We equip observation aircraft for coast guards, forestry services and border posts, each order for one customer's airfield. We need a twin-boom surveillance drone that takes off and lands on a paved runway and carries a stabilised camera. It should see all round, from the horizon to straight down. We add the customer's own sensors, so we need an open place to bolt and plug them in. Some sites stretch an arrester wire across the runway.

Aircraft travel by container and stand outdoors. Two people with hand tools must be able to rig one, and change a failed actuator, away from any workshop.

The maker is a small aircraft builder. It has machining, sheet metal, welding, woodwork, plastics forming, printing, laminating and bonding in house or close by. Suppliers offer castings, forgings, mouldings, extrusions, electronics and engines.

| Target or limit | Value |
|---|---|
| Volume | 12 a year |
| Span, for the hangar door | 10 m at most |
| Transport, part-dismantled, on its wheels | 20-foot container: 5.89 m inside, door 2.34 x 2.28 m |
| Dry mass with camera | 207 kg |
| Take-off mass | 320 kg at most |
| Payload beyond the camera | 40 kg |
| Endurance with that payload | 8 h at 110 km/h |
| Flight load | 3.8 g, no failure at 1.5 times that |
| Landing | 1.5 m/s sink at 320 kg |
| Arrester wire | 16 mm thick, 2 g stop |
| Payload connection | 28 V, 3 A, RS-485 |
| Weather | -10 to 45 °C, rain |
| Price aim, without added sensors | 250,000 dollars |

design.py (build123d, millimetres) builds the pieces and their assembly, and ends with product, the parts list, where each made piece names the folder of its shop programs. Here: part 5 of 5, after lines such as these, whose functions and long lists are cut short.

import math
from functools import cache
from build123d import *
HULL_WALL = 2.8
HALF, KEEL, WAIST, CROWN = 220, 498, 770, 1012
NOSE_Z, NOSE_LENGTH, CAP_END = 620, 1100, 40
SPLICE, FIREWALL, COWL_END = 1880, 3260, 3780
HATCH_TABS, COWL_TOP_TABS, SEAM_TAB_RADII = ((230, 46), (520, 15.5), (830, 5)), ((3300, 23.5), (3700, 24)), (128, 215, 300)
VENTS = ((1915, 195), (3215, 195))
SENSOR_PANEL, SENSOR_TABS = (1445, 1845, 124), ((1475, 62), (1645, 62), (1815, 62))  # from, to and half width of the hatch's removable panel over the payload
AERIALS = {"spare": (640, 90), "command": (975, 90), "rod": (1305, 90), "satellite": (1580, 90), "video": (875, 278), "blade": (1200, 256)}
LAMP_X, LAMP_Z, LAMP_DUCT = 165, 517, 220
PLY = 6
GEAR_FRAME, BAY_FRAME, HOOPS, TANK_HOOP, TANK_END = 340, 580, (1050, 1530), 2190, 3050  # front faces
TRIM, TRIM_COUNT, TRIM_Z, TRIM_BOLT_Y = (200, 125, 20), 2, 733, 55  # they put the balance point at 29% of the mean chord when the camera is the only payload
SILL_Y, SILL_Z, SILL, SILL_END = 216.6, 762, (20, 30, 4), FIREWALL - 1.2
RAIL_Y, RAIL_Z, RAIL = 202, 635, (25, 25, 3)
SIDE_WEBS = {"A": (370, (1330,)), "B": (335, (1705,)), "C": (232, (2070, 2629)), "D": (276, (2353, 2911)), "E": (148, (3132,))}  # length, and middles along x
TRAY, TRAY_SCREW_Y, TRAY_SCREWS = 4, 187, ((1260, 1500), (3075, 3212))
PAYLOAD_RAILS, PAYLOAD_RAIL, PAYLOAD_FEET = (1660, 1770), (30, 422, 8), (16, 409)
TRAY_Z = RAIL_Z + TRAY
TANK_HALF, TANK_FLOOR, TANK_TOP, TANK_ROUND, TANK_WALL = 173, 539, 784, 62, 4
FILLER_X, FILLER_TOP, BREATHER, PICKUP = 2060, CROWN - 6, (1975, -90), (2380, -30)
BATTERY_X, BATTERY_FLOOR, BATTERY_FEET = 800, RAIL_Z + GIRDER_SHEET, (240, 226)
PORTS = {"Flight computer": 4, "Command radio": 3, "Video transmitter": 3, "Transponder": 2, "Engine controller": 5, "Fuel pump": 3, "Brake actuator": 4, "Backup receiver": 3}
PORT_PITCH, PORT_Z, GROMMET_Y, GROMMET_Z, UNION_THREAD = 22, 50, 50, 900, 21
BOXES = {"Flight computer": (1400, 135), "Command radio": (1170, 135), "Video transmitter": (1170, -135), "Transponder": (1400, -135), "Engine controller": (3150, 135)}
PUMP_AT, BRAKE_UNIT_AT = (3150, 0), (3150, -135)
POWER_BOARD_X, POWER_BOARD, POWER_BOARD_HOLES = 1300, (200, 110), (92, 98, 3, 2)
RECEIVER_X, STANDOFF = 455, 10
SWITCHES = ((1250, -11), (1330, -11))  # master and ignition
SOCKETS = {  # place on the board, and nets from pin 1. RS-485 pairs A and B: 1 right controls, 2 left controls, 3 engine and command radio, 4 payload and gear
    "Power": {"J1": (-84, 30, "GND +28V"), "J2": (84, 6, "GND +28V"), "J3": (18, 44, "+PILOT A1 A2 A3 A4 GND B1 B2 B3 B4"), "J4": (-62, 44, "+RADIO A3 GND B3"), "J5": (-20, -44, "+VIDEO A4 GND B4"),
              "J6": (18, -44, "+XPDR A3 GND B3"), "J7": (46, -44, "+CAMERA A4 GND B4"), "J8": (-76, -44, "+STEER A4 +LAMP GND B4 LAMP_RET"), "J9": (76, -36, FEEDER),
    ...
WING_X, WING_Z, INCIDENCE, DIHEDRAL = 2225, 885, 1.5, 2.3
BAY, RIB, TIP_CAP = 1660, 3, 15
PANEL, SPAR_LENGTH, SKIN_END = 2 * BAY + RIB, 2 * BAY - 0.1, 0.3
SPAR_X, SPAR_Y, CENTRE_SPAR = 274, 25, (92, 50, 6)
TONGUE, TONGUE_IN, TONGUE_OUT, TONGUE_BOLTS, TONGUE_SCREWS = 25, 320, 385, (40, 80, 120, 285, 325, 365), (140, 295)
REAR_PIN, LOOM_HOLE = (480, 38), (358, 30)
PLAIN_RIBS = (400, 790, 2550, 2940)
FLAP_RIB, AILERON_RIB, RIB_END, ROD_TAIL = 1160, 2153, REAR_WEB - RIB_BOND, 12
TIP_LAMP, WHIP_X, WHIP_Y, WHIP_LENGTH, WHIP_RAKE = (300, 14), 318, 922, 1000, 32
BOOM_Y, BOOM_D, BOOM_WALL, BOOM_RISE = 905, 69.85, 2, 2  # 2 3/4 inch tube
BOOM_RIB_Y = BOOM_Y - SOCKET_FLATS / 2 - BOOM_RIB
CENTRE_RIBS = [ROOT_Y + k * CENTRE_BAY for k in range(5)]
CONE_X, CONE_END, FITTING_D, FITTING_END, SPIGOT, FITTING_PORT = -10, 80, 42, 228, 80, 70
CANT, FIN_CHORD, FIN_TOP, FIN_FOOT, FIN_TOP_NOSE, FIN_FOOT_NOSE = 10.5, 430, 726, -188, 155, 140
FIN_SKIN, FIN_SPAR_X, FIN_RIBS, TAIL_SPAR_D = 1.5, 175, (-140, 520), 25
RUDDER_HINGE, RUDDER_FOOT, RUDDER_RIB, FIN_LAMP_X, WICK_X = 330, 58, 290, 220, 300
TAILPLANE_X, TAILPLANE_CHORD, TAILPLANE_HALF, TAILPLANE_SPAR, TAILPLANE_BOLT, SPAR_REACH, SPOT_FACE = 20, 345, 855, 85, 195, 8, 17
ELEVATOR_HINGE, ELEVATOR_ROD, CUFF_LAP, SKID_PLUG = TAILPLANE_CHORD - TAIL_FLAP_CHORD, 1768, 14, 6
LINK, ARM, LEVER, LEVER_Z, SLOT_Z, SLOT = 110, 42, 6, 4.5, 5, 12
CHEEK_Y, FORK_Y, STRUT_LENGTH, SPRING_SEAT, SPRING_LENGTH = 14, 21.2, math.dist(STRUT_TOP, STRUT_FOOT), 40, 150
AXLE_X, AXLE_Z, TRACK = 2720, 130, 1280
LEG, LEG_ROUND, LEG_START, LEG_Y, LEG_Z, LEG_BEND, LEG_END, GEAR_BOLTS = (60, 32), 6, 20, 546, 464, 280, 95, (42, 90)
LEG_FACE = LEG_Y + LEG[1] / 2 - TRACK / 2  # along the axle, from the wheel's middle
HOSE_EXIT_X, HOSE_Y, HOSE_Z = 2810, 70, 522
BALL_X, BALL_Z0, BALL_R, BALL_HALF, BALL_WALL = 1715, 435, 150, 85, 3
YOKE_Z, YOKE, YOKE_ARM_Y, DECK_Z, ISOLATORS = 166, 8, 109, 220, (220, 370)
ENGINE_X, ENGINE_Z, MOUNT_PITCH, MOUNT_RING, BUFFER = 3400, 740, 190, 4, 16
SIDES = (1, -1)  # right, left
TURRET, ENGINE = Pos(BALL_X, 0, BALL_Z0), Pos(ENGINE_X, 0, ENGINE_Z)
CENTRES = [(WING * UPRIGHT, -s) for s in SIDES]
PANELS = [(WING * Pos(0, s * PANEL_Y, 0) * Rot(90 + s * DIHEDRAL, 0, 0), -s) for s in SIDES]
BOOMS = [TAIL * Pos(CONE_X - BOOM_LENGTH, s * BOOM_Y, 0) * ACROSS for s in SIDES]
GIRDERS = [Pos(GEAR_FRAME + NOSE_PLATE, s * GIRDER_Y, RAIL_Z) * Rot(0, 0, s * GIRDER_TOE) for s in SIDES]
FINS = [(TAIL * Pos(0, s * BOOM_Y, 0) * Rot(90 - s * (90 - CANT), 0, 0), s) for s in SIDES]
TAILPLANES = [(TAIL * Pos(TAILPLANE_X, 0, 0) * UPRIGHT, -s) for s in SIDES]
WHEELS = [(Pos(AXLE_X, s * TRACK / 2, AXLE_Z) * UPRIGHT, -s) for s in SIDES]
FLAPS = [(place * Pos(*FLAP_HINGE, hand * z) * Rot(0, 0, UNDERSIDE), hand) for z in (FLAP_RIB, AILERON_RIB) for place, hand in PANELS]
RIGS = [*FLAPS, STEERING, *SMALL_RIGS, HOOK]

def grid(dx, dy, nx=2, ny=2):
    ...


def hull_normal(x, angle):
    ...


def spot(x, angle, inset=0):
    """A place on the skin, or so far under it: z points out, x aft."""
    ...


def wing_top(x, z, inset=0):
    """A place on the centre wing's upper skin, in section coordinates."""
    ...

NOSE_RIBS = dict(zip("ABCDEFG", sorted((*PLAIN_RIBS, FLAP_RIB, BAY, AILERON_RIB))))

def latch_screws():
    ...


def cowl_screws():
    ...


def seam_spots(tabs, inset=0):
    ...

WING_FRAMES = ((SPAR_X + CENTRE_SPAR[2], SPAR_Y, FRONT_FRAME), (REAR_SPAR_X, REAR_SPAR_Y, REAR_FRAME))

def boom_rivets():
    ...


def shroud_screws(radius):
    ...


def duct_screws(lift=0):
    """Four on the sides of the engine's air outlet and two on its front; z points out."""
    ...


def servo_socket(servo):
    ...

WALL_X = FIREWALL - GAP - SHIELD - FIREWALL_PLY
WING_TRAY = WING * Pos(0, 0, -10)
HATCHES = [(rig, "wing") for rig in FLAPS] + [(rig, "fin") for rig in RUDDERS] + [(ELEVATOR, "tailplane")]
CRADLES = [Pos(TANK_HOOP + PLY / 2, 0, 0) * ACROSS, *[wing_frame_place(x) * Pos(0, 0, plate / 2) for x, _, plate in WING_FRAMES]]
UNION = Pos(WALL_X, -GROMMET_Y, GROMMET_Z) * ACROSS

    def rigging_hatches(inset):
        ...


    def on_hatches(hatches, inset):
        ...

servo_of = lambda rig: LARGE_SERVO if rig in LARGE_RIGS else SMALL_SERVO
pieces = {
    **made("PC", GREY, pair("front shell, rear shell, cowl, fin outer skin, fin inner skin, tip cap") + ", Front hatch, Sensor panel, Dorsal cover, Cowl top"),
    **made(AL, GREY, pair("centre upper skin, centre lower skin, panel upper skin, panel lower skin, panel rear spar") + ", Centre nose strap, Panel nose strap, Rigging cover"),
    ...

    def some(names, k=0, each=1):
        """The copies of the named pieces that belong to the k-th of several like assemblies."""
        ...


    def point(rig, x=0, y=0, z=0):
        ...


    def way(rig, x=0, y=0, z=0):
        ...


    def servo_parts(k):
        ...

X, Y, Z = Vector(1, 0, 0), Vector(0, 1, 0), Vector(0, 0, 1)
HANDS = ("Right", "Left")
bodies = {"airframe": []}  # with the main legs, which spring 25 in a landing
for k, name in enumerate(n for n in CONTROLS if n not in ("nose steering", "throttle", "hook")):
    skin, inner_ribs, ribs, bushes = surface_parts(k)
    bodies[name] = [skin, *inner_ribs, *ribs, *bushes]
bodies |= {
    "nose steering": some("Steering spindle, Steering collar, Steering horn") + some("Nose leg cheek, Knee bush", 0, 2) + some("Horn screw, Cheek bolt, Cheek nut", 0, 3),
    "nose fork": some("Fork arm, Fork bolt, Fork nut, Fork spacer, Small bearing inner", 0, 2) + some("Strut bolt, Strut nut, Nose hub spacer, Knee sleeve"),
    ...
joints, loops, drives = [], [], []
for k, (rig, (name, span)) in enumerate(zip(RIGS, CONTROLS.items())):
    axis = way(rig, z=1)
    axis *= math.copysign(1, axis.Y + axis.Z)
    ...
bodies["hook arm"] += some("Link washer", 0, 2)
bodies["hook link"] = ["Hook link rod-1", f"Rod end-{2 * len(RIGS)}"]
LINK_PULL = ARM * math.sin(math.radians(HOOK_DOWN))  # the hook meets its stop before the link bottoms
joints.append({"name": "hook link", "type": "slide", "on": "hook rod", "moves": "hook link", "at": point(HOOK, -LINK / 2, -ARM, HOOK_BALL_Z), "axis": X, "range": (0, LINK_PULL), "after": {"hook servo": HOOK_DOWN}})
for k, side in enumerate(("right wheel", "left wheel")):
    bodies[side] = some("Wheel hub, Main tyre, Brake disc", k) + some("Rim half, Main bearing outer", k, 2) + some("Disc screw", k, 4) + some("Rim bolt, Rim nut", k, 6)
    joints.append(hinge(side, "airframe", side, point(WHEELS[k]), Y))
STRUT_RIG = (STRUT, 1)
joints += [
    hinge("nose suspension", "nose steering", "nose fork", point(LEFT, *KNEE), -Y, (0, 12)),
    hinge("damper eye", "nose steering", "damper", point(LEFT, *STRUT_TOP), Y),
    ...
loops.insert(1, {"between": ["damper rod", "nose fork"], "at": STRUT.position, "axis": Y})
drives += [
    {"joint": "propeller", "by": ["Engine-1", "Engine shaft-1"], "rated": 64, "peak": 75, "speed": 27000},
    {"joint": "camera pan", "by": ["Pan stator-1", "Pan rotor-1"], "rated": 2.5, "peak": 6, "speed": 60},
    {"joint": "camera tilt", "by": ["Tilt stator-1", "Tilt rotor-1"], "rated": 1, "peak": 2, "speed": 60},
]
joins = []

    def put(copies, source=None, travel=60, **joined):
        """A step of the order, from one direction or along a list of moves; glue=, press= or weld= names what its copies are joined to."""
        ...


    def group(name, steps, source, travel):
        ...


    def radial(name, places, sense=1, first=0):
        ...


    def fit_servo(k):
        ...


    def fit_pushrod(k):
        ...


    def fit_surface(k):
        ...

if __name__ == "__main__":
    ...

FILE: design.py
    def fit_panel(k):
        rig, side = PANELS[k], HANDS[k]
        out, up, aft, down = way(rig, z=1), way(rig, y=1), way(rig, x=1), way(FLAPS[k], y=-1)
        ribs = some("Root rib, Wing rib A, Wing rib B, Flap servo rib, Middle rib, Aileron servo rib, Wing rib C, Wing rib D, Tip rib", k)
        lower, upper, rear, strap = [f"{side} panel {name}-1" for name in ("lower skin", "upper skin", "rear spar")] + some("Panel nose strap", k)
        spar, caps, rings = some("Panel spar", k), some("Upper spar cap, Lower spar cap", k), some("Hatch ring", k) + some("Hatch ring", k + 2)
        noses, stiffeners = [f"Nose rib {kind}-{k + 1}" for kind in NOSE_RIBS], some("Long stringer", k, 4) + some("Short stringer", k, 2)
        steps = [put(spar), put(some("Wing joiner", k), -aft), put(some("Joiner bolt", k, 6), aft), put(ribs[0], out, PANEL, glue=spar), put(caps[0], up, glue=spar), put(caps[1], -up, glue=spar),
                 put(ribs[1:-1], aft, 80, glue=spar), put(noses, -aft, glue=spar), put(ribs[-1], out, glue=spar),
                 *fit_servo(k), *fit_servo(k + 2), put(f"{side} tip cap-1", out), put(some("Tip screw", k, 3), out),
                 put(rear, aft, glue=ribs[1:-1]), put(rings[0], down, glue=ribs[3]), put(rings[1], down, glue=ribs[5]),
                 put(lower, -up, 100, glue=[*ribs, *noses, caps[1], rear, *rings]), put(strap, [up * 3, up * 30 - aft * 30], glue=lower),
                 *group(f"{side.lower()} panel skin", [put(upper, glue=[*ribs, *noses, caps[0], rear, strap]), put(stiffeners, -up, glue=upper)], up, 120),
                 *fit_surface(k), *fit_surface(k + 2), put(some("Wing hinge rod", k), -out, PANEL + ROD_TAIL), *fit_pushrod(k), *fit_pushrod(k + 2),
                 put(some(f"{side} wing blister", 0, 2), down), put(some("Wing blister screw", k, 4) + some("Wing blister screw", k + 2, 4), down), put(f"{side} tip lamp-1", out)]
        return [*group(f"{side.lower()} panel", steps, Y * SIDES[k], TONGUE_IN + 30), put(some("Rigging bolt", k, 2), way(CENTRES[k], y=1)),
                *[put(copies, way((rigging_hatches(0)[k], 1), z=1)) for copies in (some("Rigging cover", k), some("Rigging cover screw", k, 4))]]

    def fit_centre_wing():
        up, aft, spars, roots = way(CENTRES[0], y=1), way(CENTRES[0], x=1), some("Centre spar, Centre rear spar"), some("Centre root rib", 0, 2)
        steps = [put(spars[0]), put(roots[0], Y, 900, glue=spars[0]), put("Wing tray-1", -Y, glue=roots[0]), put(roots[1], -Y, 900, glue=[spars[0], "Wing tray-1"]),
                 put(spars[1], Y, 1100, glue=roots), put(some("Standoff", 0, 10)[6:], -up, 15, press="Wing tray-1"), put("Wing board-1", up), put(some("Board screw", 0, 10)[6:], up),
                 put("Backup receiver-1", up), put(some("Unit screw", 7, 4), up)]
        for k, s in enumerate(SIDES):
            inner, outer, socket = some("Inner boom rib, Outer boom rib, Boom socket", k)
            steps += [put(some("Centre rib", k, 4), Y * s, 720, glue=spars), put(inner, Y * s, 120, glue=spars), put(some("Boom nut plate", k, 2), -Y * s, 20, glue=inner),
                      put(socket, Y * s, 100, glue=inner), put(outer, Y * s, glue=[spars[0], socket]), put(some("Rear pin", k), Y * s, glue=outer),
                      put(some("Main shear web", k, 5), up, 130, glue=spars[0]), put(some("Rear shear web", k, 5), up, 80, glue=spars[1])]
        for k, side in enumerate(HANDS):
            frame = some("Centre root rib, Inner boom rib, Outer boom rib", k) + some("Centre rib", k, 4) + some("Main shear web, Rear shear web", k, 5)
            lower, upper, edges = f"{side} centre lower skin-1", f"{side} centre upper skin-1", some("Centre nose strap, Trailing edge strip", k)
            normal = way((CENTRES[k][0] * wing_top(WHIP_X, 0), 1), z=1)
            floor = [put(lower, glue=frame), put(some("Rigging hatch ring", k), up, glue=lower), put(some("Boom fairing", k), -up, glue=lower)]
            roof = [put(upper, glue=frame + edges), put(some("Centre stringer", k, 5), -up, glue=upper), put(some("Whip aerial", k), normal), put(some("Whip washer", k), -normal), put(some("Whip nut", k), -normal)]
            steps += [*group(f"{side.lower()} centre floor", floor, -up, 100), put(edges[0], [up * 3, up * 30 - aft * 30], glue=lower), put(edges[1], up, glue=lower), *group(f"{side.lower()} centre skin", roof, up, 120)]
        return [*group("centre wing", steps, up, 300), put(some("Spar bolt", 0, 4), [-aft * 80, up * 250]), put(some("Spar nut", 0, 4), [aft * 21, up * 250])]

    def shut_tail_hatch(k, blister, skin):
        """The nut pads go in through the opening, and are slid under the skin."""
        rig, spots = HATCHES[4 + k][0], on_hatches(HATCHES[4 + k:5 + k], 0)
        pads = [put(pad, [way((p, 1), y=23 * s * rig[1]), way((p, 1), z=30)], glue=skin) for pad, p, s in zip(some("Nut pad", k, 2), spots, SIDES)]
        return [*pads, *fit_pushrod(5 + k), put(blister, way(rig, y=-1)), *radial("Tail blister screw", spots, first=2 * k)]

    def fit_boom(k):
        rig, side = FINS[k], HANDS[k]
        up, out, aft = way(rig, z=1), way(rig, y=1), way(rig, x=1)
        fitting, spar, inner, outer = f"{side} tail fitting-1", some("Fin spar", k), f"{side} fin inner skin-1", f"{side} fin outer skin-1"
        ribs = some("Fin foot rib, Fin root rib, Fin servo rib, Fin upper rib, Fin top rib", k)
        return [put(fitting), put(some("Boom", k), -aft, 100, glue=fitting), *radial("Boom rivet", [BOOMS[k] * p for p in boom_rivets()], first=4 * k),
                put(spar, up, 200, glue=fitting), put(ribs[0], -up, glue=spar), *[put(rib, up, 500, glue=spar) for rib in ribs[1:4]],
                *fit_servo(5 + k), put(inner, -out, 80, glue=ribs[:4]), put(ribs[4], up, glue=inner),
                put(outer, out, 80, glue=[*ribs, inner]), *fit_surface(4 + k), put(some("Rudder hinge rod", k), up, 950),
                put(some("Fin cap", k), up), put(some("Fin cap screw", k, 2), up), put(some("Fin lamp", k), up, glue=some("Fin cap", k)),
                put(some("Fin skid", k), -up, glue=[inner, outer]), put(some("Static wick", k), -up, glue=some("Fin skid", k)), *shut_tail_hatch(k, f"{side} fin blister-1", inner)]

    def fit_tail():
        up, aft = way(TAILPLANES[0], y=1), way(TAILPLANES[0], x=1)
        spar, lower, ribs = "Tailplane spar-1", "Tailplane lower skin-1", ["Tailplane servo rib-1", *some("Tailplane rib, Tailplane end rib", 0, 2)]
        steps = [put(spar), put(ribs[0], Y, 950, glue=spar), *fit_servo(7)]
        for k, s in enumerate(SIDES):
            steps += [put(some("Tailplane rib", k), Y * s, 520, glue=spar), put(some("Tailplane end rib", k), Y * s, 80, glue=spar),
                      put(some("Clinch nut", k), -Y * s, 10, press=some("Tailplane end rib", k)), put(some("Spar plug", k), Y * s, glue=spar)]
        steps += [put(lower, -up, 80, glue=ribs), put("Tailplane nose strap-1", [up * 3, up * 30 - aft * 15], glue=lower), put("Tailplane upper skin-1", up, glue=[*ribs, "Tailplane nose strap-1"]),
                  *fit_surface(6), put("Elevator hinge rod-1", Y, 1800),
                  *shut_tail_hatch(2, "Tailplane blister-1", lower)]
        for k, s in enumerate(SIDES):
            steps += [put(f"{HANDS[k]} tailplane cuff-1", Y * s, 80, glue=[lower, *some("Tailplane end rib", k)]), put(some("Tailplane spacer", k), Y * s, 80),
                      *group(f"{HANDS[k].lower()} boom", fit_boom(k), Y * s, 120), put(some("Tailplane front bolt, Tailplane rear bolt", k), Y * s, 100)]
        return [*group("tail", steps, aft, 450), *[put(some("Boom bolt", k, 2), Y * s, 120) for k, s in enumerate(SIDES)]]

    def fit_main_wheel(k):
        out, hub = Y * SIDES[k], some("Wheel hub", k)
        inside, outside = some("Main bearing inner, Main bearing outer", 2 * k), some("Main bearing inner, Main bearing outer", 2 * k + 1)
        joins.extend([bearing[1], *hub, "press"] for bearing in (inside, outside))
        wheel = [put(hub), put(inside, -out), put(some("Hub spacer", k), out, 100), put(outside, out), put(some("Rim half", 2 * k + 1), -out, 80), put(some("Main tyre", k), out, 100),
                 put(some("Rim half", 2 * k), out), put(some("Rim bolt", k, 6), out), put(some("Rim nut", k, 6), -out), put(some("Brake disc", k), -out), put(some("Disc screw", k, 4), -out)]
        return [put(some("Axle shoe", k), -out), put(some("Caliper plate", k), out), put(some("Shoe bolt", k), out), put(some("Shoe nut", k), -out), put(some("Main axle", k), out, 80), put(some("Axle nut", 2 * k), -out),
                *group(f"{HANDS[k].lower()} wheel", wheel, out, 130), put(some("Axle nut", 2 * k + 1), out), put(some("Brake caliper", k), X), put(some("Caliper bolt", k, 2), -out)]

    def fit_hook():
        hook = [put("Arrester hook-1"), put("Hook bush-1", Y, 15, press="Arrester hook-1")]
        return [put("Hook bracket-1", Y), put("Hook cheek-1", -Y), put("Hook stop-1", X), put(some("Hook bolt", 0, 3), -Y), put(some("Hook nut", 0, 3), Y),
                *group("hook", hook, -Z, 60), put("Hook pivot-1", -Y), put("Pivot spacer-1", Y), put("Pivot nut-1", Y), *fit_servo(9), put("Link washer-1", -Y), put("Link washer-2", -Y), *fit_pushrod(9)]

    def fit_nose_gear():
        joins.extend([bearing, "Nose hub-1", "press"] for bearing in some("Small bearing outer", 0, 2))
        wheel = [put("Nose hub-1"), put("Nose tyre-1", Y, glue="Nose hub-1"), put(some("Small bearing inner, Small bearing outer", 0), Y), put("Nose hub spacer-1", -Y), put(some("Small bearing inner, Small bearing outer", 1), -Y)]
        strut = [put("Damper body-1, Damper rod-1"), put("Strut spring-1", way(STRUT_RIG, z=-1), 180), put("Damper eye-1", way(STRUT_RIG, z=-1))]
        return [put("Steering spindle-1", -Z, 170), put("Steering collar-1", Z), put("Steering horn-1", Z), put(some("Horn screw", 0, 3), Z), *fit_pushrod(4),
                *[step for k, s in enumerate(SIDES) for step in (put(some("Nose leg cheek", k), Y * s), put(some("Knee bush", k), Y * s, press=some("Nose leg cheek", k)))],
                *group("strut", strut, X, 150), put(some("Cheek bolt", 0, 3), -Y), put(some("Cheek nut", 0, 3), Y),
                put("Knee sleeve-1", -Y), put("Fork arm-2", -Y), put("Fork bolt-1, Fork bolt-2, Strut bolt-1", -Y, 80), put("Fork spacer-2", Y, 80), *group("nose wheel", wheel, Y, 80), put("Fork spacer-1", Y),
                put("Fork arm-1", Y), put("Fork nut-1, Fork nut-2, Strut nut-1", Y)]

    def fit_camera():
        joins.append(["Small bearing outer-3", "Idler yoke arm-1", "press"])
        drive_side = [put("Ball disc-1"), put("Tilt stator-1, Tilt rotor-1", Y), put(some("Tilt screw", 0, 4), -Y)]
        idle_side = [put("Ball disc-2"), put("Trunnion-1", -Y), put(some("Tilt screw", 1, 4), Y)]
        idler = [put("Idler yoke arm-1"), put(some("Small bearing inner, Small bearing outer", 2), -Y)]
        top = [put("Yoke plate-1"), put("Pan stator-1, Pan rotor-1", Z), put(some("Pan screw", 0, 4), -Z)]
        steps = [put("Camera-1"), *group("tilt drive", drive_side, Y, 60), put(some("Camera screw", 0, 4), Y), *group("tilt pivot", idle_side, -Y, 60), put(some("Camera screw", 1, 4), -Y),
                 put("Front ball shell-1", -X, 160), put("Rear ball shell-1", X, 160, glue="Front ball shell-1"), put(some("Shell screw", 0, 4), Y), put(some("Shell screw", 1, 4), -Y),
                 put("Thermal window-1, Daylight window-1", -X, glue="Front ball shell-1"), put("Drive yoke arm-1", Y), put(some("Yoke screw", 1, 4), Y), *group("idler arm", idler, -Y, 60),
                 *group("pan drive", top, Z, 60), put(some("Yoke screw", 0, 4), Z), put("Yoke shroud-1", Y, 160), put("Yoke shroud-2", -Y, 160), *radial("Shroud screw", shroud_screws(BALL_R))]
        return [put("Camera deck-1", Z, 400), put(some("Isolator nut", 1, 4), Z), *group("camera", steps, -Z, 250), put(some("Deck screw", 0, 6), Z),
                put(some("Payload rail", 0, 2), Z, 300), put(some("Rail screw", 0, 8), Z)]

    def fit_engine():
        rings, tubes = some("Mount ring", 0, 2), some("Mount tube", 0, 4)  # TIG welded
        mount = [put(rings[0]), put(tubes, X, weld=rings), put("Mount web-1", Y, weld=rings + tubes[2:]), put("Mount web-2", -Y, weld=rings + tubes[:2]), put(rings[1], X)]
        duct = [put("Cooling duct-1"), put("Duct lid-1", Z, weld="Cooling duct-1")]
        engine = [put("Engine-1, Engine shaft-1, Throttle lever-1"), put("Throttle bracket-1", Y), put(some("Throttle screw", 0, 2), Y), *fit_servo(8), *fit_pushrod(8),
                  *group("duct", duct, X, 350), put("Duct wall-1", -Z), *radial("Duct screw", duct_screws()),
                  put(some("Engine buffer", 0, 4), -X), put(some("Engine buffer", 1, 4), X, 20), put(some("Buffer sleeve", 0, 4), -X), put(some("Mount washer", 0, 4), X, 20),
                  put(some("Engine bolt", 0, 4), X, 210), *group("engine mount", mount, -X, 180)]
        return [*group("engine", engine, X, 100), put(some("Mount washer", 1, 4), [-X * 19, Z * 450]), put(some("Mount nut", 0, 4), [-X * 15, Z * 450])]

    def fit_covers():
        sides = "Right cowl-1, Left cowl-1"
        cowl = [put("Right cowl-1"), put("Cowl grille-1", -Y, 200, glue="Right cowl-1"), put("Left cowl-1", -Y, 250, glue="Right cowl-1, Cowl grille-1"), put("Air scoop-1", -Z, glue=sides),
                *[put(some("Seam tab B", 0, 6)[2 + k::2], -Y * SIDES[k], 40, glue=f"{side} cowl-1") for k, side in enumerate(HANDS)]]
        lid = [put("Cowl top-1"), put("Right cowl bulge-1", Y, glue="Cowl top-1"), put("Left cowl bulge-1", -Y, glue="Cowl top-1")]
        tops = [spot(*AERIALS[name]) for name in ("spare", "command", "rod", "satellite")]
        hatch = [put("Front hatch-1"), put(some("Sensor panel tab", 0, 6), -Z, 40, glue="Front hatch-1"), put("Sensor panel-1", Z), *radial("Seam screw", seam_spots(SENSOR_TABS), first=10),
                 *[put(name, way((p, 1), z=1), 20) for name, p in zip(some("Spare satellite aerial, Command aerial, Rod aerial, Satellite aerial"), tops)],
                 *radial("Aerial washer", tops, -1), *radial("Aerial nut", tops, -1)]
        return [*group("cowl", cowl, X, 600), *radial("Cowl screw", cowl_screws()), put("Propeller-1", X), put("Crush plate-1", X), put(some("Propeller bolt", 0, 6), X, 80),
                *group("cowl top", lid, Z, 200), *radial("Seam screw", seam_spots(COWL_TOP_TABS), first=6),
                put("Dorsal cover-1", Z, 200), *radial("Cover screw", latch_screws()), *group("front hatch", hatch, Z, 300), *radial("Seam screw", seam_spots(HATCH_TABS)),
                *[step for k, s in enumerate(SIDES) for step in (put(some("Hatch strip", k, 3), Y * s), put(some("Hatch screw", k, 6), Y * s))]]

    def build_fuselage():
        longerons, round_tank = "Right longeron-1, Left longeron-1", some("Tank frame, Front wing frame, Rear wing frame")
        front, rear = some("Bay frame, Splice bulkhead, Front hoop, Rear hoop"), round_tank + some("Splice bulkhead, Rear bulkhead, Firewall")
        nose = [put("Nose frame-1"), put(some("Steering block", 0, 2), X), put(some("Block washer", 0, 4), -X), put(some("Block bolt", 0, 4), -X),
                put("Steering bush-1", -Z, 30, press="Steering block-1"), put("Steering bush-2", Z, 30, press="Steering block-2"), put(some("Girder cleat", 0, 2), X), put(some("Cleat bolt", 0, 8), -X)]
        joins.extend([f"Girder cleat-{k + 1}", f"{side} nose girder-1", "glue"] for k, side in enumerate(HANDS))
        girders, ahead, outboard = some("Right nose girder, Left nose girder"), [way((g, 1), x=-1) for g in GIRDERS], [way((g, 1), y=s) for g, s in zip(GIRDERS, SIDES)]
        webs = [[copy for kind, (_, places) in SIDE_WEBS.items() for copy in some(f"Side web {kind}", k, len(places))] for k in (0, 1)]
        bay = [put("Bay frame-1", glue=girders[0]), *group("steering servo", [put("Steering bracket-1"), *fit_servo(4)], -X, 60),
               put(some("Bracket washer", 0, 4), X), put(some("Bracket bolt", 0, 4), X), put(some("Bracket nut", 0, 4), -X)]
        video, blade, switch = hull_normal(*AERIALS["video"]), hull_normal(*AERIALS["blade"]), hull_normal(*SWITCHES[0])
        right = [put("Right front shell-1", glue=front + ["Nose frame-1", *webs[0][:2]]), put("Video aerial-1", video), put("Aerial washer-5", -video), put("Aerial nut-5", -video),
                 put(some("Switch", 0, 2), -switch), put(some("Switch nut", 0, 2), switch)]
        left = [put("Left front shell-1", glue=front + some("Nose frame, Nose cap, Right front shell") + webs[1][:2]), put("Blade aerial-1", blade), put("Aerial washer-6", -blade), put("Aerial nut-6", -blade)]
        vented = [put("Left rear shell-1", glue=rear + some("Belly beam, Right rear shell") + webs[1][2:]), put(some("Vent pipe", 0, 2), hull_normal(*VENTS[0]), 20, glue="Left rear shell-1")]
        return [
            put("Fuel tank-1"), put(round_tank[0], X, 900), put(round_tank[1], X, 600), put("Belly beam-1", X, 600, glue=round_tank[1]), put(round_tank[2], X, 350),
            put(some("Beam bolt", 0, 4), way((CRADLES[2], 1), z=1), 25), *[put(some("Tank pad", k, 5), -X, 30, glue=frame) for k, frame in enumerate(round_tank)],
            put(longerons, -X, 1100, glue=round_tank), *[put(some("Tray nut", 0, 8)[k::2], -Z, 15, press=f"{side} longeron-1") for k, side in enumerate(HANDS)],
            *group("splice bulkhead", [put("Splice bulkhead-1", glue=longerons), put("Tank cushion-1", X, glue="Splice bulkhead-1")], -X, 860),
            put("Rear hoop-1", -X, 500, glue=longerons), put("Front hoop-1", -X, glue=longerons),
            *group("rear bulkhead", [put("Rear bulkhead-1", glue=longerons), put("Tank cushion-2", -X, glue="Rear bulkhead-1")], X, 230),
            put("Firewall-1", X, glue=longerons), put("Fire shield-1", X, glue="Firewall-1"), put("Grommet-1", X, 20), put("Fuel union-1", -X, 30), put("Union nut-1", X, 30),
            put("Right sill-1", Y, glue=front[2:] + rear), put("Left sill-1", -Y, glue=front[2:] + rear),
            put(girders[0], ahead[0], 110, glue="Front hoop-1, Right longeron-1, Right sill-1"), *group("bay frame", bay, ahead[0], 260),
            put(girders[1], ahead[1], 580, glue="Front hoop-1, Bay frame-1, Left longeron-1, Left sill-1"), put(some("Girder bolt", 0, 12), Z, 30),
            *[put(some("Girder nut", 2 * k + j, 3), [-Z * 32, Y * s * (-60, 60)[j]]) for k, s in enumerate(SIDES) for j in (0, 1)],
            *group("nose frame", nose, Z, 260), *[put(some("Cleat screw", k, 3), outboard[k], 20) for k in (0, 1)],
            *[put(webs[k], Y * SIDES[k], glue=f"{side} longeron-1, {side} sill-1") for k, side in enumerate(HANDS)],
            put("Avionics tray-1, Rear tray-1", Z, 400), put(some("Tray screw", 0, 8), Z), put("Battery tray-1", Z, 400, glue=girders),
            put(some("Standoff", 0, 6), -Z, 15, press="Avionics tray-1"), put(some("Isolator", 0, 4), Z, 20), put(some("Isolator nut", 0, 4), -Z, 15),
            put(some("Battery nut", 0, 4), -Z, 15, press="Battery tray-1"), put("Battery-1", Z, 300), put(some("Battery bolt", 0, 4), Z),
            *group("right front shell", right, Y, 250), put("Right rear shell-1", Y, 250, glue=rear + ["Belly beam-1", *webs[0][2:]]), put("Nose cap-1", -Y, 100, glue="Right front shell-1"),
            *group("left front shell", left, -Y, 250), *group("left rear shell", vented, -Y, 250),
            *[put(some("Cowl tab", k, 3), X, glue=f"{side} rear shell-1") for k, side in enumerate(HANDS)],
            *[put(some(f"Seam tab {kind}", k), [-Y * SIDES[k] * 2, Z * 60 - Y * SIDES[k] * inward], glue=f"{side} front shell-1") for kind, inward in zip("ABC", (50, 15, 5)) for k, side in enumerate(HANDS)],
            *[put(some("Front cover tab, Rear cover tab", k) + some("Front cover tab, Rear cover tab", k + 2), -Y * SIDES[k], 40, glue=f"{side} rear shell-1") for k, side in enumerate(HANDS)],
            put("Lamp fairing-1", -Z, glue="Right front shell-1, Left front shell-1"), put("Landing lamp-1", -X, 30, glue="Lamp fairing-1"), put("Air data probe-1", -X, glue="Nose cap-1"),
            put("Filler cap-1, Tank breather-1, Fuel pickup-1", Z, 260, press="Fuel tank-1"),  # each grips by its squeezed NBR seal, and the cap's lever frees it
            put("Drain valve-1", -Z, press="Fuel tank-1"), put("Filler seal-1", Z),
        ]

    order = [
        *build_fuselage(),
        put(some("Gear spacer", 0, 4) + some("Gear pad", 0, 2), -Z, glue="Belly beam-1"), put("Leg saddle-1", -Z), *fit_hook(), put(some("Main leg", 0, 2), -Z), put(some("Leg bolt", 0, 4), -Z, 90), put(some("Leg stirrup", 0, 2), -Z, 90),
        put(some("Stirrup bolt", 0, 2), -X, 120), put(some("Stirrup nut", 0, 2), X),
        *fit_main_wheel(0), *fit_main_wheel(1), *fit_nose_gear(), *fit_engine(),
        put(some(", ".join(BOXES) + ", Fuel pump, Brake actuator, Power board"), Z, 400), put(some("Unit screw", 0, 28) + some("Board screw", 0, 6), Z),
        *fit_camera(), *fit_centre_wing(), *fit_tail(), *fit_panel(0), *fit_panel(1),
        *[put(weight, Z, 250) for weight in some("Trim weight", 0, TRIM_COUNT)], put(some("Trim washer", 0, 2), X), put(some("Trim bolt", 0, 2), X, 100), put(some("Trim nut", 0, 2), [-X * 15, Z * 150]),
        *fit_covers(),
    ]

    # ------------------------------------------------------------ wiring and hoses
    # +28V bus, 25 A with every servo at its rating: the 1 kW generator through the engine controller's 30 A regulator (J2), and the 50 Ah battery (J1) behind its 30 A breaker.
    # The master switch closes the battery's relay.
    # +5V, 20 mA: regulator on the power board, for its controller and its RS-485 driver.
    # Fused on the power board: flight computer 2 A (J3), command radio 3 A (J4), video transmitter 3 A (J5), transponder 2 A (J6), camera ball 3 A (J7),
    #   steering servo 4 A (J8), right and left wing feeders 15 A each (J9), engine controller 4 A, brake actuator with hook servo 4 A (J10), payload 3 A (J12), lamps 2 A (switched low by Q1 and Q2).
    # Fused on the wing board: flap, aileron, rudder and elevator servos 4 A each (J2 to J6), backup receiver 2 A (J7).
    # A large servo takes 1.8 A at its rating and 2.9 A at its peak, a small one 1.2 and 1.8 A. The right feeder, with the elevator, carries 6 A (9.4 A peak),
    #   the left, with the backup receiver, 5 A (7.8 A peak); each has two contacts and two AWG18 wires a pole.
    # Servos, gimbal motors and brake actuator hold their own drivers and encoders, and take their orders from the flight computer over four separate RS-485 pairs,
    #   slew-limited at 115 kbit/s for the long stubs. The camera block's gyros steady both gimbal motors.
    # Panels and booms part from the centre wing at latching plug pairs over the rigging hatches.
    # The engine controller drives ignition, injector, throttle servo and fuel pump, and reads the level sender; the ignition switch (J11) stops the engine.
    CUT = {  # free lengths from end to hold to end
        "Battery lead": [160, 175], "Flight computer lead": [245], "Command radio lead": [215], "Video transmitter lead": [240], "Transponder lead": [230],
        "Master switch lead": [175, 255], "Ignition switch lead": [225], "Nose loom": [385, 382, 105, 280, 240], "Air data hose": [330, 260, 420, 540],
        "Video aerial cable": [225, 575], "Blade aerial cable": [320, 235], "Command aerial cable": [455], "Rod aerial cable": [450],
        "Spare satellite aerial cable": [480, 550], "Satellite aerial cable": [450], "Camera lead": [275, 275], "Camera video cable": [210, 265, 275],
        "Yoke loom": [65, 95, 80], "Ball loom": [140], "Generator feeder": [180, 425, 325, 330, 260, 315, 165], "Rear loom": [190, 430, 325, 330, 260, 315, 210, 265],
        "Wing feeder": [175, 430, 335, 340, 105], "Generator lead": [480], "Engine loom": [405, 115, 175], "Pump lead": [170, 215, 310, 260, 115], "Suction hose": [120, 260, 310, 150],
        "Pressure hose": [275], "Engine fuel hose": [220], "Breather hose": [260], "Right brake hose": [1040, 155, 155, 170], "Left brake hose": [875, 155, 155, 170],
        "Elevator feeder": [90, 320, 155, 205], "Elevator loom": [3030, 365], "Receiver lead": [175], "Hook lead": [950, 90],
        **{f"{side} {name}": lengths for side in HANDS for name, lengths in {
            "wing feeder": [90, 320, 155, 205], "wing loom": [635, 405, 285, 900, 410, 920, 405, 450], "boom feeder": [95, 320, 155, 205], "boom loom": [2625, 230, 500, 250],
            "whip cable": [170, 465, 385], "wick bond": [175]}.items()},
    }

    def plug(copy, kind, place, out=Z, **more):
        return {"on": copy, "by": kind, "at": place, "out": out, **more}

    def header(board, ref, **more):
        return {"board": f"{board} board-1", "ref": ref, "keyed": "marker sleeve and lead length", **more}

    def over_header(ref, height):
        return Vector(POWER_BOARD_X, 0, TRAY_Z + height) + Vector(*SOCKETS["Power"][ref][:2])

    def over_port(name, k, height=PORT_Z):
        x, y = {**BOXES, "Fuel pump": PUMP_AT, "Brake actuator": BRAKE_UNIT_AT}[name]
        return Vector(x + grid(PORT_PITCH, 0, PORTS[name], 1)[k][0], y, TRAY_Z + height)

    def port(name, k, kind):
        return plug(f"{name}-1", kind, over_port(name, k), row=Y, keyed="marker sleeve")

    def receiver_port(k, kind):
        return plug("Backup receiver-1", kind, (WING_TRAY * Pos(RECEIVER_X, k * PORT_PITCH, TRAY + PORT_Z)).position, way(CENTRES[0], y=1), keyed="marker sleeve")

    def servo_plug(k):
        x, y, z = servo_socket(servo_of(RIGS[k]))
        return plug(servo_parts(k)[0], "M8 4", point(RIGS[k], x - LINK, y, z), way(RIGS[k], z=-1))

    def aerial_plug(copy, name):
        return plug(f"{copy}-1", "SMA", spot(*AERIALS[name], 14).position, -hull_normal(*AERIALS[name]))

    def taped(copy, place, along):
        return {"by": "tape", "on": copy, "at": place, "along": along, "after": BAY_OPEN}

    def bonded(copy, place, along=X, **more):
        return {"by": "glue", "on": copy, "at": place, "along": along, **more}

    def loom(name, after, ends, runs, cover=None, **content):
        """Each run lists ends by name, holds and points; the free lengths come from the cutting list."""
        holds, lengths, laid = [], iter(CUT.get(name, ())), []
        for run in runs:
            via = []
            for stop in run:
                if isinstance(stop, dict):
                    holds += [stop] * (stop not in holds)
                    stop = f"hold{holds.index(stop) + 1}"
                via += [stop]
            via = [word for k, stop in enumerate(via, 1) for word in ([stop, next(lengths, 0)] if isinstance(stop, str) and k < len(via) else [stop])]
            laid.append({"via": via, "cover": cover} if cover else via)
        return {"name": name, "after": after, "ends": ends, "holds": {f"hold{k}": hold for k, hold in enumerate(holds, 1)}, "runs": laid, **content}

    def single(name, after, kind, d, start, *way_and_end):
        """One coaxial cable or hose."""
        return loom(name, after, {"a": start, "b": way_and_end[-1]}, [["a", *way_and_end[:-1], "b"]], cables=[{"kind": kind, "d": d, "from": "a", "to": "b"}])

    def cores(nets, pins, end, amps, gauge=22):
        """Wires from these pins of the source to the end's pins from 1 on."""
        colour = lambda net: "red" if net[0] == "+" else {"GND": "black", "A": "white", "B": "blue"}.get(net.rstrip("1234"), "yellow")
        heavy = lambda net: net[0] == "+" or net.endswith(("GND", "RET", "PHASE"))
        return [[net, f"source.{pin}", f"{end}.{k}", f"AWG{gauge if heavy(net) else max(gauge, 22)} PTFE {colour(net)}", amps if heavy(net) else 0.05] for k, (net, pin) in enumerate(zip(nets, pins), 1)]

    def branch(board, ref, pins, end, amps, gauge=22):
        return cores([SOCKETS[board][ref][2].split()[pin - 1] for pin in pins], pins, end, amps, gauge)

    def straight(wires):
        """The same wires, each ending on the pin of the number that it starts from."""
        return [[net, a, f"{b.split('.')[0]}.{a.split('.')[1]}", *rest] for net, a, b, *rest in wires]

    def screened(*groups):
        """Each group of wires as one cable of twisted pairs; its screen is crimped in with the GND core at the source"""
        sizes = {2: ("2x0.14", 4), 4: ("4x0.25", 5.3), 6: ("6x0.25", 6.1), 8: ("8x0.14", 5.4), 10: ("10x0.14", 6)}
        return [{"kind": f"{sizes[len(wires)][0]} screened cable", "d": sizes[len(wires)][1], "from": "source", "to": wires[0][2].split(".")[0],
                 "cores": [[net, a.split(".")[1], b.split(".")[1], wire.split()[-1], amps] for net, a, b, wire, amps in wires]} for wires in groups]

    def unit_lead(name, k, ref, amps, kind="M8 4"):
        run = ["source", over_header(ref, 95), over_port(name, k, 105), "unit"]
        return loom(f"{name} lead", BAY_OPEN, {"source": header("Power", ref), "unit": port(name, k, kind)}, [run], cables=screened(branch("Power", ref, range(1, len(SOCKETS["Power"][ref][2].split()) + 1), "unit", amps)))

    def switch_tags(k):
        return plug(f"Switch-{k + 1}", "solder", spot(*SWITCHES[k], HULL_WALL + 24).position, -hull_normal(*SWITCHES[k]), row=X, pitch=8, after="@right front shell")

    def wire_front_bay():
        fork, under = bonded("Bay frame-1", (BAY_FRAME + 3, -12, 549.5), after="@right front shell"), bonded("Battery tray-1", (940, -60, BATTERY_FLOOR - 4.5), after="@right front shell")
        nose = [["source", over_header("J8", 60), (1053, -55, 690), (1005, -60, 640), (985, -60, 618), under, fork], [fork, (530, 0, 538), "servo"],
                [fork, (430, -85, 600), bonded("Nose frame-1", (GEAR_FRAME + 5, -90, 592.5)), (250, -20, 590), (LAMP_DUCT + 3, 0, 555), (LAMP_DUCT - 2, 0, 527), "lamp"]]
        ends = {"source": header("Power", "J8", after=BAY_OPEN), "servo": servo_plug(4), "lamp": plug("Landing lamp-1", "JST PH 2", (LAMP_X + 22, 0, LAMP_Z), X)}
        pan_top = (TURRET * Pos(0, 0, DECK_Z)).position
        return [
            loom("Battery lead", BAY_OPEN, {"source": header("Power", "J1"), "battery": plug("Battery-1", "XT60", (BATTERY_X + 156, 0, BATTERY_FLOOR + TRAY + 80), X, row=Y)},
                 [["source", over_header("J1", 60), bonded("Avionics tray-1", (1110, 25, TRAY_Z + 4)), "battery"]], "braid", wires=branch("Power", "J1", (1, 2), "battery", 25, 12)),
            unit_lead("Flight computer", 0, "J3", 0.4, "Micro-Fit 2x5"), unit_lead("Command radio", 2, "J4", 0.9), unit_lead("Video transmitter", 2, "J5", 1.4), unit_lead("Transponder", 0, "J6", 0.5),
            loom("Master switch lead", BAY_OPEN, {"source": plug("Battery-1", "M8 3", (BATTERY_X + 156, 60, BATTERY_FLOOR + TRAY + 80), X), "switch": switch_tags(0)},
                 [["source", bonded("Avionics tray-1", (1130, 75, TRAY_Z + 2.5)), (1245, 100, 715), "switch"]], cables=screened(cores(("MASTER", "GND"), (1, 3), "switch", 0.2))),
            loom("Ignition switch lead", BAY_OPEN, {"source": header("Power", "J11"), "switch": switch_tags(1)}, [["source", over_header("J11", 80), "switch"]], cables=screened(branch("Power", "J11", (1, 2), "switch", 0.05))),
            loom("Nose loom", "Lamp fairing-1", ends, nose, cables=screened(branch("Power", "J8", (1, 2, 4, 5), "servo", LARGE_AMPS), branch("Power", "J8", (3, 6), "lamp", 0.4))),
            single("Air data hose", "Battery tray-1", "twin-bore PU hose", 6, plug("Air data probe-1", "fitting", (45, 0, NOSE_Z), X, after=BAY_OPEN), bonded("Nose frame-1", (GEAR_FRAME + 5, 90, 594)),
                   bonded("Bay frame-1", (BAY_FRAME + 3, 115, 654)), bonded("Battery tray-1", (990, 135, BATTERY_FLOOR + TRAY + 3.5)), (1120, 85, 720), (1330, 95, 770),
                   over_port("Flight computer", 1, 110), port("Flight computer", 1, "fitting") | {"after": BAY_OPEN}),
            single("Video aerial cable", SIDE_OPEN, *COAX, aerial_plug("Video aerial", "video"), (900, 25, 565), bonded("Front hoop-1", (HOOPS[0] + 3, -30, 543)), (1265, -130, 590), (1275, -135, 700),
                   over_port("Video transmitter", 1, 120), port("Video transmitter", 1, "SMA") | {"after": BAY_OPEN}),
            single("Blade aerial cable", SIDE_OPEN, *COAX, aerial_plug("Blade aerial", "blade") | {"after": "@left front shell"}, (1215, -62, 560), (1285, -138, RAIL_Z), bonded("Left sill-1", (1320, SILL[0] - SILL_Y + 3, SILL_Z + 2), Z),
                   over_port("Transponder", 1, 110), port("Transponder", 1, "SMA") | {"after": BAY_OPEN}),
            *[single(f"{copy} cable", BAY_OPEN, *COAX, port(unit_name, k, "SMA"), over_port(unit_name, k, 150), *points, aerial_plug(copy, name)) for copy, name, unit_name, k, points in (
                ("Command aerial", "command", "Command radio", 0, [(1050, 60, 820), (980, 10, 860)]), ("Rod aerial", "rod", "Command radio", 1, [(1230, 20, 820), (1300, 0, 870)]),
                ("Spare satellite aerial", "spare", "Flight computer", 2, [(1300, 140, 830), bonded("Front hoop-1", (HOOPS[0] + 3, 145.5, 790)), (700, 30, 810)]),
                ("Satellite aerial", "satellite", "Flight computer", 3, [(1520, 40, 810), (1578, 0, 870)]))],
            loom("Camera lead", "Deck screw-6", {"source": header("Power", "J7"), "pan": plug("Pan stator-1", "M8 4", pan_top + Y * 9)},
                 [["source", over_header("J7", 70), (1440, -65, 690), bonded("Avionics tray-1", (HOOPS[1] - 25, -50, TRAY_Z + 3.2)), (1600, -30, 690), pan_top + (-15, 9, 60), "pan"]], cables=screened(branch("Power", "J7", (1, 2, 3, 4), "pan", 2))),
            single("Camera video cable", "Deck screw-6", *COAX, port("Video transmitter", 0, "SMA"), (1155, -105, 735), bonded("Avionics tray-1", (1260, -80, TRAY_Z + 3)),
                   bonded("Avionics tray-1", (HOOPS[1] - 25, -80, TRAY_Z + 3)), (1600, -60, 685), pan_top + (-20, -12, 50), plug("Pan stator-1", "SMA", pan_top - Y * 9)),
        ]

    def wire_ball():
        ball, nets = (TURRET, 1), "+CAMERA A4 GND B4 VIDEO SCREEN".split()
        yoke = {"source": plug("Pan rotor-1", "lead", point(ball, z=YOKE_Z + YOKE), -Z), "tilt": plug("Tilt stator-1", "JST PA 6", point(ball, 0, YOKE_ARM_Y - 10, 36), row=X)}
        run = ["source", bonded("Yoke plate-1", point(ball, 0, 55, YOKE_Z - 2.5), Y), bonded("Drive yoke arm-1", point(ball, 26, YOKE_ARM_Y - 2.5, 110), Z), "tilt"]
        inner = {"source": plug("Tilt rotor-1", "lead", point(ball, y=BALL_HALF), -Y), "camera": plug("Camera-1", "JST PA 6", point(ball, 0, 20, 50), row=X)}
        return [loom("Yoke loom", "Yoke screw-1", yoke, [run], "twisted", wires=cores(nets, range(1, 7), "tilt", 1.5, 24)),
                loom("Ball loom", "Camera screw-1", inner, [["source", point(ball, 0, 64, 30), point(ball, 0, 45, 78), "camera"]], "twisted", wires=cores(nets, range(1, 7), "camera", 1.1, 24))]

    def trunk(y, d, frames):
        """The holds of a loom of diameter d that runs aft over the camera and the tank."""
        sills = {"Avionics tray-1": (HOOPS[1] - 25, TRAY_Z), "Splice bulkhead-1": (SPLICE, TANK_TOP + 5), "Tank frame-1": (TANK_HOOP + 3, TANK_TOP + 30),
                 **{f"{name} wing frame-1": (WING_X + x + 1.5, TANK_TOP + 20) for name, (x, *_) in zip(("Front", "Rear"), WING_FRAMES)}, "Rear bulkhead-1": (TANK_END + 3, TANK_TOP + 5)}
        holds = [bonded(frame, (x, y - 55 if "wing" in frame else y, z + d / 2 + 0.5)) for frame, (x, z) in list(sills.items())[:frames]]
        return [holds[0], (1590, y, 680), (PAYLOAD_RAILS[1], y, SILL_Z - 15), *holds[1:]]

    def wire_rear_bay():
        rear, wall = trunk(48, 10, 6), WALL_X + 5
        on_engine = lambda kind, x, y: plug("Engine-1", kind, point((ENGINE, 1), x, y, 80), row=Y)
        fork = {"at": (ENGINE_X - 30, 15, ENGINE_Z + 145), "along": X}
        signals = "+ENGINE SPARK GND INJECTOR CRANK HEAD_HEAT AIR_HEAT PRESSURE".split()
        over_tank = lambda y, d: trunk(y + 55, d, 5)[-2:]
        union = lambda z: plug("Fuel union-1", "fitting", (UNION * Pos(0, 0, z)).position, X * math.copysign(1, z))
        return [
            loom("Generator feeder", "Deck screw-6", {"source": header("Power", "J2"), "regulator": port("Engine controller", 0, "XT60")},
                 [["source", over_header("J2", 60), *trunk(62, 6, 6), over_port("Engine controller", 0, 110), "regulator"]], "braid", wires=branch("Power", "J2", (1, 2), "regulator", 25, 12)),
            loom("Rear loom", "Deck screw-6", {"source": header("Power", "J10"), "engine": port("Engine controller", 1, "Micro-Fit 2x3"), "brake": port("Brake actuator", 0, "M8 4")},
                 [["source", over_header("J10", 55), *rear], [rear[-1], over_port("Engine controller", 1, 130), "engine"], [rear[-1], (3100, -40, 790), over_port("Brake actuator", 0, 120), "brake"]],
                 cables=screened(branch("Power", "J10", (1, 2, 3, 6, 7, 8), "engine", 3), branch("Power", "J10", (5, 4, 10, 9), "brake", 1.5 + LARGE_AMPS))),
            loom("Wing feeder", "Spar nut-1", {"source": header("Power", "J9"), "wing": header("Wing", "J1")},
                 [["source", over_header("J9", 55), *trunk(-25, 10, 2), (FILLER_X, -55, 820), trunk(-25, 10, 3)[-1], bonded("Centre spar-1", point(CENTRES[0], SPAR_X - 20, SPAR_Y + 51.5)), point(CENTRES[0], 310, 62), "wing"]], "braid",
                 wires=straight(branch("Power", "J9", (1, 2, 6, 7, 8, 9, 13, 14), "wing", 3, 18)), cables=screened(straight(branch("Power", "J9", (3, 10, 5, 12, 4, 11), "wing", 0.4)))),
            loom("Generator lead", BAY_OPEN, {"source": port("Engine controller", 4, "MR60"), "generator": on_engine("MR60", 30, 22)},
                 [["source", (3195, 80, 860), (wall, GROMMET_Y + 3.5, GROMMET_Z), (ENGINE_X - 10, 40, ENGINE_Z + 145), "generator"]], "braid",
                 wires=cores(("U_PHASE", "V_PHASE", "W_PHASE"), (1, 2, 3), "generator", 16, 12)),
            loom("Engine loom", BAY_OPEN, {"source": port("Engine controller", 3, "Micro-Fit 2x6") | {"fitted_in_place": True}, "engine": on_engine("M12 8", 54, 0), "throttle": servo_plug(8)},
                 [["source", (3180, 60, 860), (wall, GROMMET_Y - 4, GROMMET_Z), fork], [fork, (3435, 0, 890), "engine"], [fork, (3400, -60, 890), (3440, -85, 922), "throttle"]],
                 cables=screened(cores(signals, range(1, 9), "engine", 1), cores("+ENGINE A3 GND B3".split(), range(9, 13), "throttle", 0.9))),
            loom("Pump lead", BAY_OPEN, {"source": port("Engine controller", 2, "M8 4"), "pump": port("Fuel pump", 1, "M8 3"), "sender": plug("Fuel pickup-1", "lead", (PICKUP[0] + 30, PICKUP[1] + 16, TANK_TOP + 8))},
                 [["source", (3150, 70, 750), "pump"], ["source", (3140, 90, 790), bonded("Rear bulkhead-1", (TANK_END + 3, 25, TANK_TOP + 7.5)), *over_tank(-19, 4)[::-1], "sender"]],
                 cables=screened(cores(("+PUMP", "GND"), (1, 3), "pump", 1.1), cores(("LEVEL", "LEVEL_REF"), (2, 4), "sender", 0.05))),
            loom("Hook lead", SIDE_OPEN, {"source": port("Brake actuator", 3, "M8 4") | {"fitted_in_place": True, "after": BAY_OPEN}, "servo": servo_plug(9) | {"exit": X - Z, "after": BAY_OPEN}},
                 [["source", over_port("Brake actuator", 3, 115), (3220, 0, 765), (PUMP_AT[0] + 8, 72, 700), (PUMP_AT[0] + 4, 72, 580), (TANK_END + 3, HOSE_Y + 4, HOSE_Z - 4),
                   (HOSE_EXIT_X + 45, HOSE_Y + 8, HOSE_Z - 4), (HOSE_EXIT_X + 3, HOSE_Y - 4, KEEL + 3), (AXLE_X + 55, 85, 455), taped("Main leg-1", (AXLE_X, 108, LEG_Z - LEG[1] / 2 - 3.2), X), "servo"]],
                 cables=screened(cores("+BRAKE A4 GND B4".split(), range(1, 5), "servo", LARGE_AMPS))),
            single("Suction hose", BAY_OPEN, *FUEL_HOSE, plug("Fuel pickup-1", "fitting", (PICKUP[0] + 12, PICKUP[1], TANK_TOP + 25), X), *over_tank(PICKUP[1], 8),
                   bonded("Rear bulkhead-1", (TANK_END + 3, 0, TANK_TOP + 9.5)), port("Fuel pump", 0, "fitting")),
            single("Pressure hose", BAY_OPEN, *FUEL_HOSE, port("Fuel pump", 2, "fitting"), (3165, -40, 850), union(-12)),
            single("Engine fuel hose", BAY_OPEN, "PTFE fuel hose in a fire sleeve", 10, union(UNION_THREAD + 4), (3390, -30, 895), on_engine("fitting", 30, -22)),
            single("Breather hose", "Vent pipe-1", "PU hose", 6, plug("Tank breather-1", "fitting", (*BREATHER, TANK_TOP + 16), after=BAY_OPEN), (1950, -115, 835), (1900, -160, 780), (1898, -172, 725),
                   plug("Vent pipe-1", "fitting", spot(*VENTS[0], 10).position, -hull_normal(*VENTS[0]))),
        ]

    def brake_hose(k):
        s, behind = SIDES[k], AXLE_X + LEG[0] / 2 + 3
        on_leg = lambda turn: taped(f"Main leg-{k + 1}", Vector(behind, s * (LEG_Y - LEG_BEND), LEG_Z - LEG_BEND) + (Z * LEG_BEND).rotate(Axis.X, -s * turn), Y.rotate(Axis.X, -s * turn))
        caliper = plug(f"Brake caliper-{k + 1}", "fitting", point(WHEELS[k], 72, 32, LEG_FACE + 11), after=BAY_OPEN)
        return single(f"{HANDS[k]} brake hose", SIDE_OPEN, "PA brake hose", 5, port("Brake actuator", 2 - k, "fitting") | {"after": BAY_OPEN}, over_port("Brake actuator", 2 - k, 90), *[(3200, 0, 740)] * (s > 0), (PUMP_AT[0], s * 68, 690), (PUMP_AT[0] - 5, s * 68, 590),
                      (TANK_END + 3, s * HOSE_Y, HOSE_Z), (HOSE_EXIT_X + 40, s * HOSE_Y, HOSE_Z + 3), (HOSE_EXIT_X, s * HOSE_Y, KEEL + 3), (HOSE_EXIT_X - 15, s * 130, 465), on_leg(5), on_leg(35), on_leg(65), caliper)

    def wire_side(k):
        centre, wing, fin, side, s = CENTRES[k], PANELS[k], FINS[k], HANDS[k], SIDES[k]
        wing_open, root_rib, rib_y = f"@{side.lower()} centre floor", f"Centre root rib-{k + 1}", [y + PLY / 2 for y in CENTRE_RIBS]
        on_centre_rib = lambda j, x, height: bonded(f"Centre rib-{4 * k + j}", point(centre, x, height, rib_y[j]), Y)

        def parted(name, ref, lead_in, x, d, after, rigged, ends, runs, loads):
            """A feeder of diameter d from the wing board to a plug over the rigging hatch, and the loom that mates with it."""
            kind, place = f"Micro-Fit 2x{len(SOCKETS['Wing'][ref][2].split()) // 2}", point(centre, x, 6, rib_y[4] + 55)
            half = lambda sense, **more: {"by": kind, "at": place, "out": Y * s * sense, "row": X, **more}
            feeder = ["source", *lead_in, on_centre_rib(2, x, d / 2 - 7.5), on_centre_rib(3, x, d / 2 - 7.5), "joint"]
            return [loom(f"{name} feeder", wing_open, {"source": header("Wing", ref), "joint": half(-1, mates=f"{name} loom.source", after=rigged)}, [feeder], cables=screened(*[straight(branch("Wing", ref, pins, "joint", amps)) for pins, amps in loads])),
                    loom(f"{name} loom", after, {"source": half(1, mates=f"{name} feeder.joint", after=rigged), **ends}, runs, cables=screened(*[branch("Wing", ref, pins, end, amps) for end, (pins, amps) in zip(ends, loads)]))]

        on_rib = lambda rib, z: bonded(f"{rib}-{k + 1}", point(wing, LOOM_HOLE[0] + (7.5 if z <= BAY else 10.3), LOOM_HOLE[1], z + RIB / 2), way(wing, z=1))
        first, flap, aileron, *outer = [on_rib(*rib) for rib in zip(("Wing rib A", "Wing rib B", "Middle rib", "Wing rib C", "Wing rib D"), sorted((*PLAIN_RIBS, BAY)))]
        tip_lamp = plug(f"{side} tip lamp-1", "JST PH 2", point(wing, *TIP_LAMP, PANEL + 1), way(wing, z=-1))
        past_root = lambda x, height, onward: [bonded(root_rib, point(centre, x, height, rib_y[0]), Y), point(centre, onward, 20, rib_y[1])]
        panel_runs = [["source", point(centre, 312, 33, BOOM_RIB_Y), point(centre, 308, 33, BOOM_Y), point(centre, 345, 36, BOOM_Y + 43), point(wing, *LOOM_HOLE, 10), first, flap],
                      [flap, "flap"], [flap, point(wing, *LOOM_HOLE, FLAP_RIB), aileron], [aileron, "aileron"], [aileron, point(wing, *LOOM_HOLE, AILERON_RIB), *outer, point(wing, *TIP_LAMP, PANEL - 60), "lamp"]]
        down_boom = lambda x, y: [point(centre, x, 18, BOOM_Y - 43), *[(BOOMS[k] * Pos(y, up, z)).position for up, z in ((17, 25), (14, 220), (-20, 1200))]]
        fork = bonded(f"Fin root rib-{k + 1}", point(fin, FITTING_PORT + 21.5, 0, RUDDER_FOOT + RIB / 2), way(fin, z=1))
        fin_runs = [["source", *down_boom(329, 6 * s), point(fin, 30, 5, 0), point(fin, FITTING_PORT, 0, 18), fork], [fork, point(fin, FIN_SPAR_X, 17.5, 130), point(fin, 240, 0, 170), "rudder"],
                    [fork, point(fin, 135, 0, RUDDER_RIB), point(fin, FIN_SPAR_X, 16, 370), bonded(f"Fin upper rib-{k + 1}", point(fin, FIN_LAMP_X - 6.5, 0, FIN_RIBS[1] + RIB / 2), way(fin, z=1)), "lamp"]]
        fin_lamp = plug(f"Fin lamp-{k + 1}", "JST PH 2", point(fin, FIN_LAMP_X, 0, FIN_TOP - 2), way(fin, z=-1))
        whip = (centre[0] * wing_top(WHIP_X, centre[1] * WHIP_Y), 1)
        bond = {"source": plug(f"Static wick-{k + 1}", "lead", point(fin, WICK_X, 0, FIN_FOOT + SKID_PLUG), way(fin, z=1)),
                "spar": plug(f"Fin spar-{k + 1}", "weld", point(fin, FIN_SPAR_X + 11.5, 0, FIN_RIBS[0] - 3), way(fin, z=-1))}
        looms = [
            *parted(f"{side} wing", f"J{k + 2}", past_root(314.5, 51.4, 316), 317, 10, f"{side} panel lower skin-1", f"@{side.lower()} panel", {"flap": servo_plug(k), "aileron": servo_plug(k + 2), "lamp": tip_lamp}, panel_runs,
                    [((1, 2, 6, 7), LARGE_AMPS), ((5, 4, 10, 9), LARGE_AMPS), ((3, 8), 0.1)]),
            *parted(f"{side} boom", f"J{k + 4}", past_root(334, 53, 334), 338, 8, f"{side} fin inner skin-1", "@tail", {"rudder": servo_plug(5 + k), "lamp": fin_lamp}, fin_runs,
                    [((1, 2, 4, 5), SMALL_AMPS), ((3, 6), 0.1)]),
            single(f"{side} whip cable", wing_open, *COAX, receiver_port(s, "SMA"), point(centre, 430, 85, 35), bonded(root_rib, point(centre, 350, 55, rib_y[0]), Y), point(centre, 345, 38, rib_y[1]),
                   on_centre_rib(3, 340, 43), point(centre, 322, 30, BOOM_Y - 43), plug(f"Whip aerial-{k + 1}", "SMA", point(whip, z=-14), way(whip, z=-1))),
            loom(f"{side} wick bond", f"{side} fin inner skin-1", bond, [["source", "spar"]], wires=cores(["GND"], [1], "spar", 0.05)),
            brake_hose(k),
        ]
        if s > 0:
            plane, duct = TAILPLANES[k], FITTING_PORT - TAILPLANE_X
            run = ["source", *down_boom(341, -6), point(fin, 30, -5, 0), point(plane, duct, 0, BOOM_Y - 18), point(plane, duct, 0, TAILPLANE_HALF), bonded("Tailplane rib-1", point(plane, duct + 5.8, 0, TAILPLANE_HALF / 2), Y),
                   point(plane, TAILPLANE_SPAR, 16.5, 290), point(plane, 155, 0, 150), "elevator"]
            looms += parted("Elevator", "J6", past_root(362.5, 52.5, 358), 355, 5.3, "Tailplane lower skin-1", "@tail", {"elevator": servo_plug(7)}, [run], [((1, 2, 3, 4), SMALL_AMPS)])
        return looms

    BAY_OPEN, COAX, FUEL_HOSE = "Unit screw-1", ("coax RG400", 5), ("PU fuel hose", 8)
    SIDE_OPEN, LARGE_AMPS, SMALL_AMPS = "Right rear shell-1", 1.8, 1.2
    harnesses = [
        *wire_front_bay(), *wire_ball(), *wire_rear_bay(), *wire_side(0), *wire_side(1),
        loom("Receiver lead", "Unit screw-32", {"source": header("Wing", "J7"), "unit": receiver_port(0, "M8 4")}, [["source", point(CENTRES[1], 385, 85, 30), point(CENTRES[1], 440, 98, 5), "unit"]], cables=screened(branch("Wing", "J7", (1, 2, 3, 4), "unit", 0.2))),
    ]

    product = {
        "name": "Twin-boom observation drone",
        "yearly": 12,
        "pieces": pieces,
        "bodies": bodies,
        "joins": joins,
        "joints": joints,
        "loops": loops,
        "drives": drives,
        "stops": [{"joint": "nose suspension", "at": end, "between": ["Damper rod-1", "Damper body-1"]} for end in (0, 12)]
        + [{"joint": "hook link", "at": 0, "between": ["Hook link rod-1", "Hook link barrel-1"]}]
        + [{"joint": joint, "at": end, "between": ["Arrester hook-1", "Hook stop-1"]} for joint, end in (("hook", 0), ("hook link", LINK_PULL))],
        "springs": [{"copy": "Strut spring-1", "from": ["damper rod", point(STRUT_RIG, z=SPRING_SEAT)], "to": ["damper", point(STRUT_RIG, z=SPRING_SEAT + SPRING_LENGTH)]}],
        "rolls": {"along": [-1, 0, 0], "wheels": [["right wheel", "Main tyre-1"], ["left wheel", "Main tyre-2"], ["nose wheel", "Nose tyre-1"]]},
        "balances": True,
        # Payload beyond the camera is screwed to the rails over it, plugs into J12, and takes the place of the trim weights; its kit has two ballast blocks for the booms
        "tools": [{"on": "Payload rail-1", "at": [sum(PAYLOAD_RAILS) / 2, 0, SILL_Z + SILL[2] + PAYLOAD_RAIL[2]], "payload_kg": 40}],
        "harnesses": harnesses,
        "order": order,
        "show": [
            {"move": {"propeller": 720, "right aileron": 20, "left aileron": -20, "elevator": 25, "right rudder": 25, "left rudder": 25, "throttle": -30, "camera pan": 60, "camera tilt": -30}, "seconds": 1.5},
            {"move": {"propeller": 1800, "right aileron": -20, "left aileron": 20, "elevator": -25, "right rudder": -25, "left rudder": -25, "hook": 22, "hook link": 0, "camera pan": 120, "camera tilt": -80}, "seconds": 1.5},
            {"move": {"propeller": 3240, "right aileron": 0, "left aileron": 0, "elevator": 0, "right rudder": 0, "left rudder": 0, "right flap": 30, "left flap": 30, "throttle": 40, "hook": 0, "hook link": 0, "camera pan": 50, "camera tilt": -20}, "seconds": 1.5},
            {"move": {"propeller": 3780, "nose steering": 25}, "seconds": 0.4}, {"move": {"propeller": 4320, "nose steering": 0}, "seconds": 0.4},
            {"move": {"propeller": 6480, "roll": 1500, "elevator": -15, "camera pan": 0, "camera tilt": -45}, "seconds": 1.5},
        ],
        "spec": {"grams": 207000, "volts": 28, "size": [None, 8600, None]},
    }
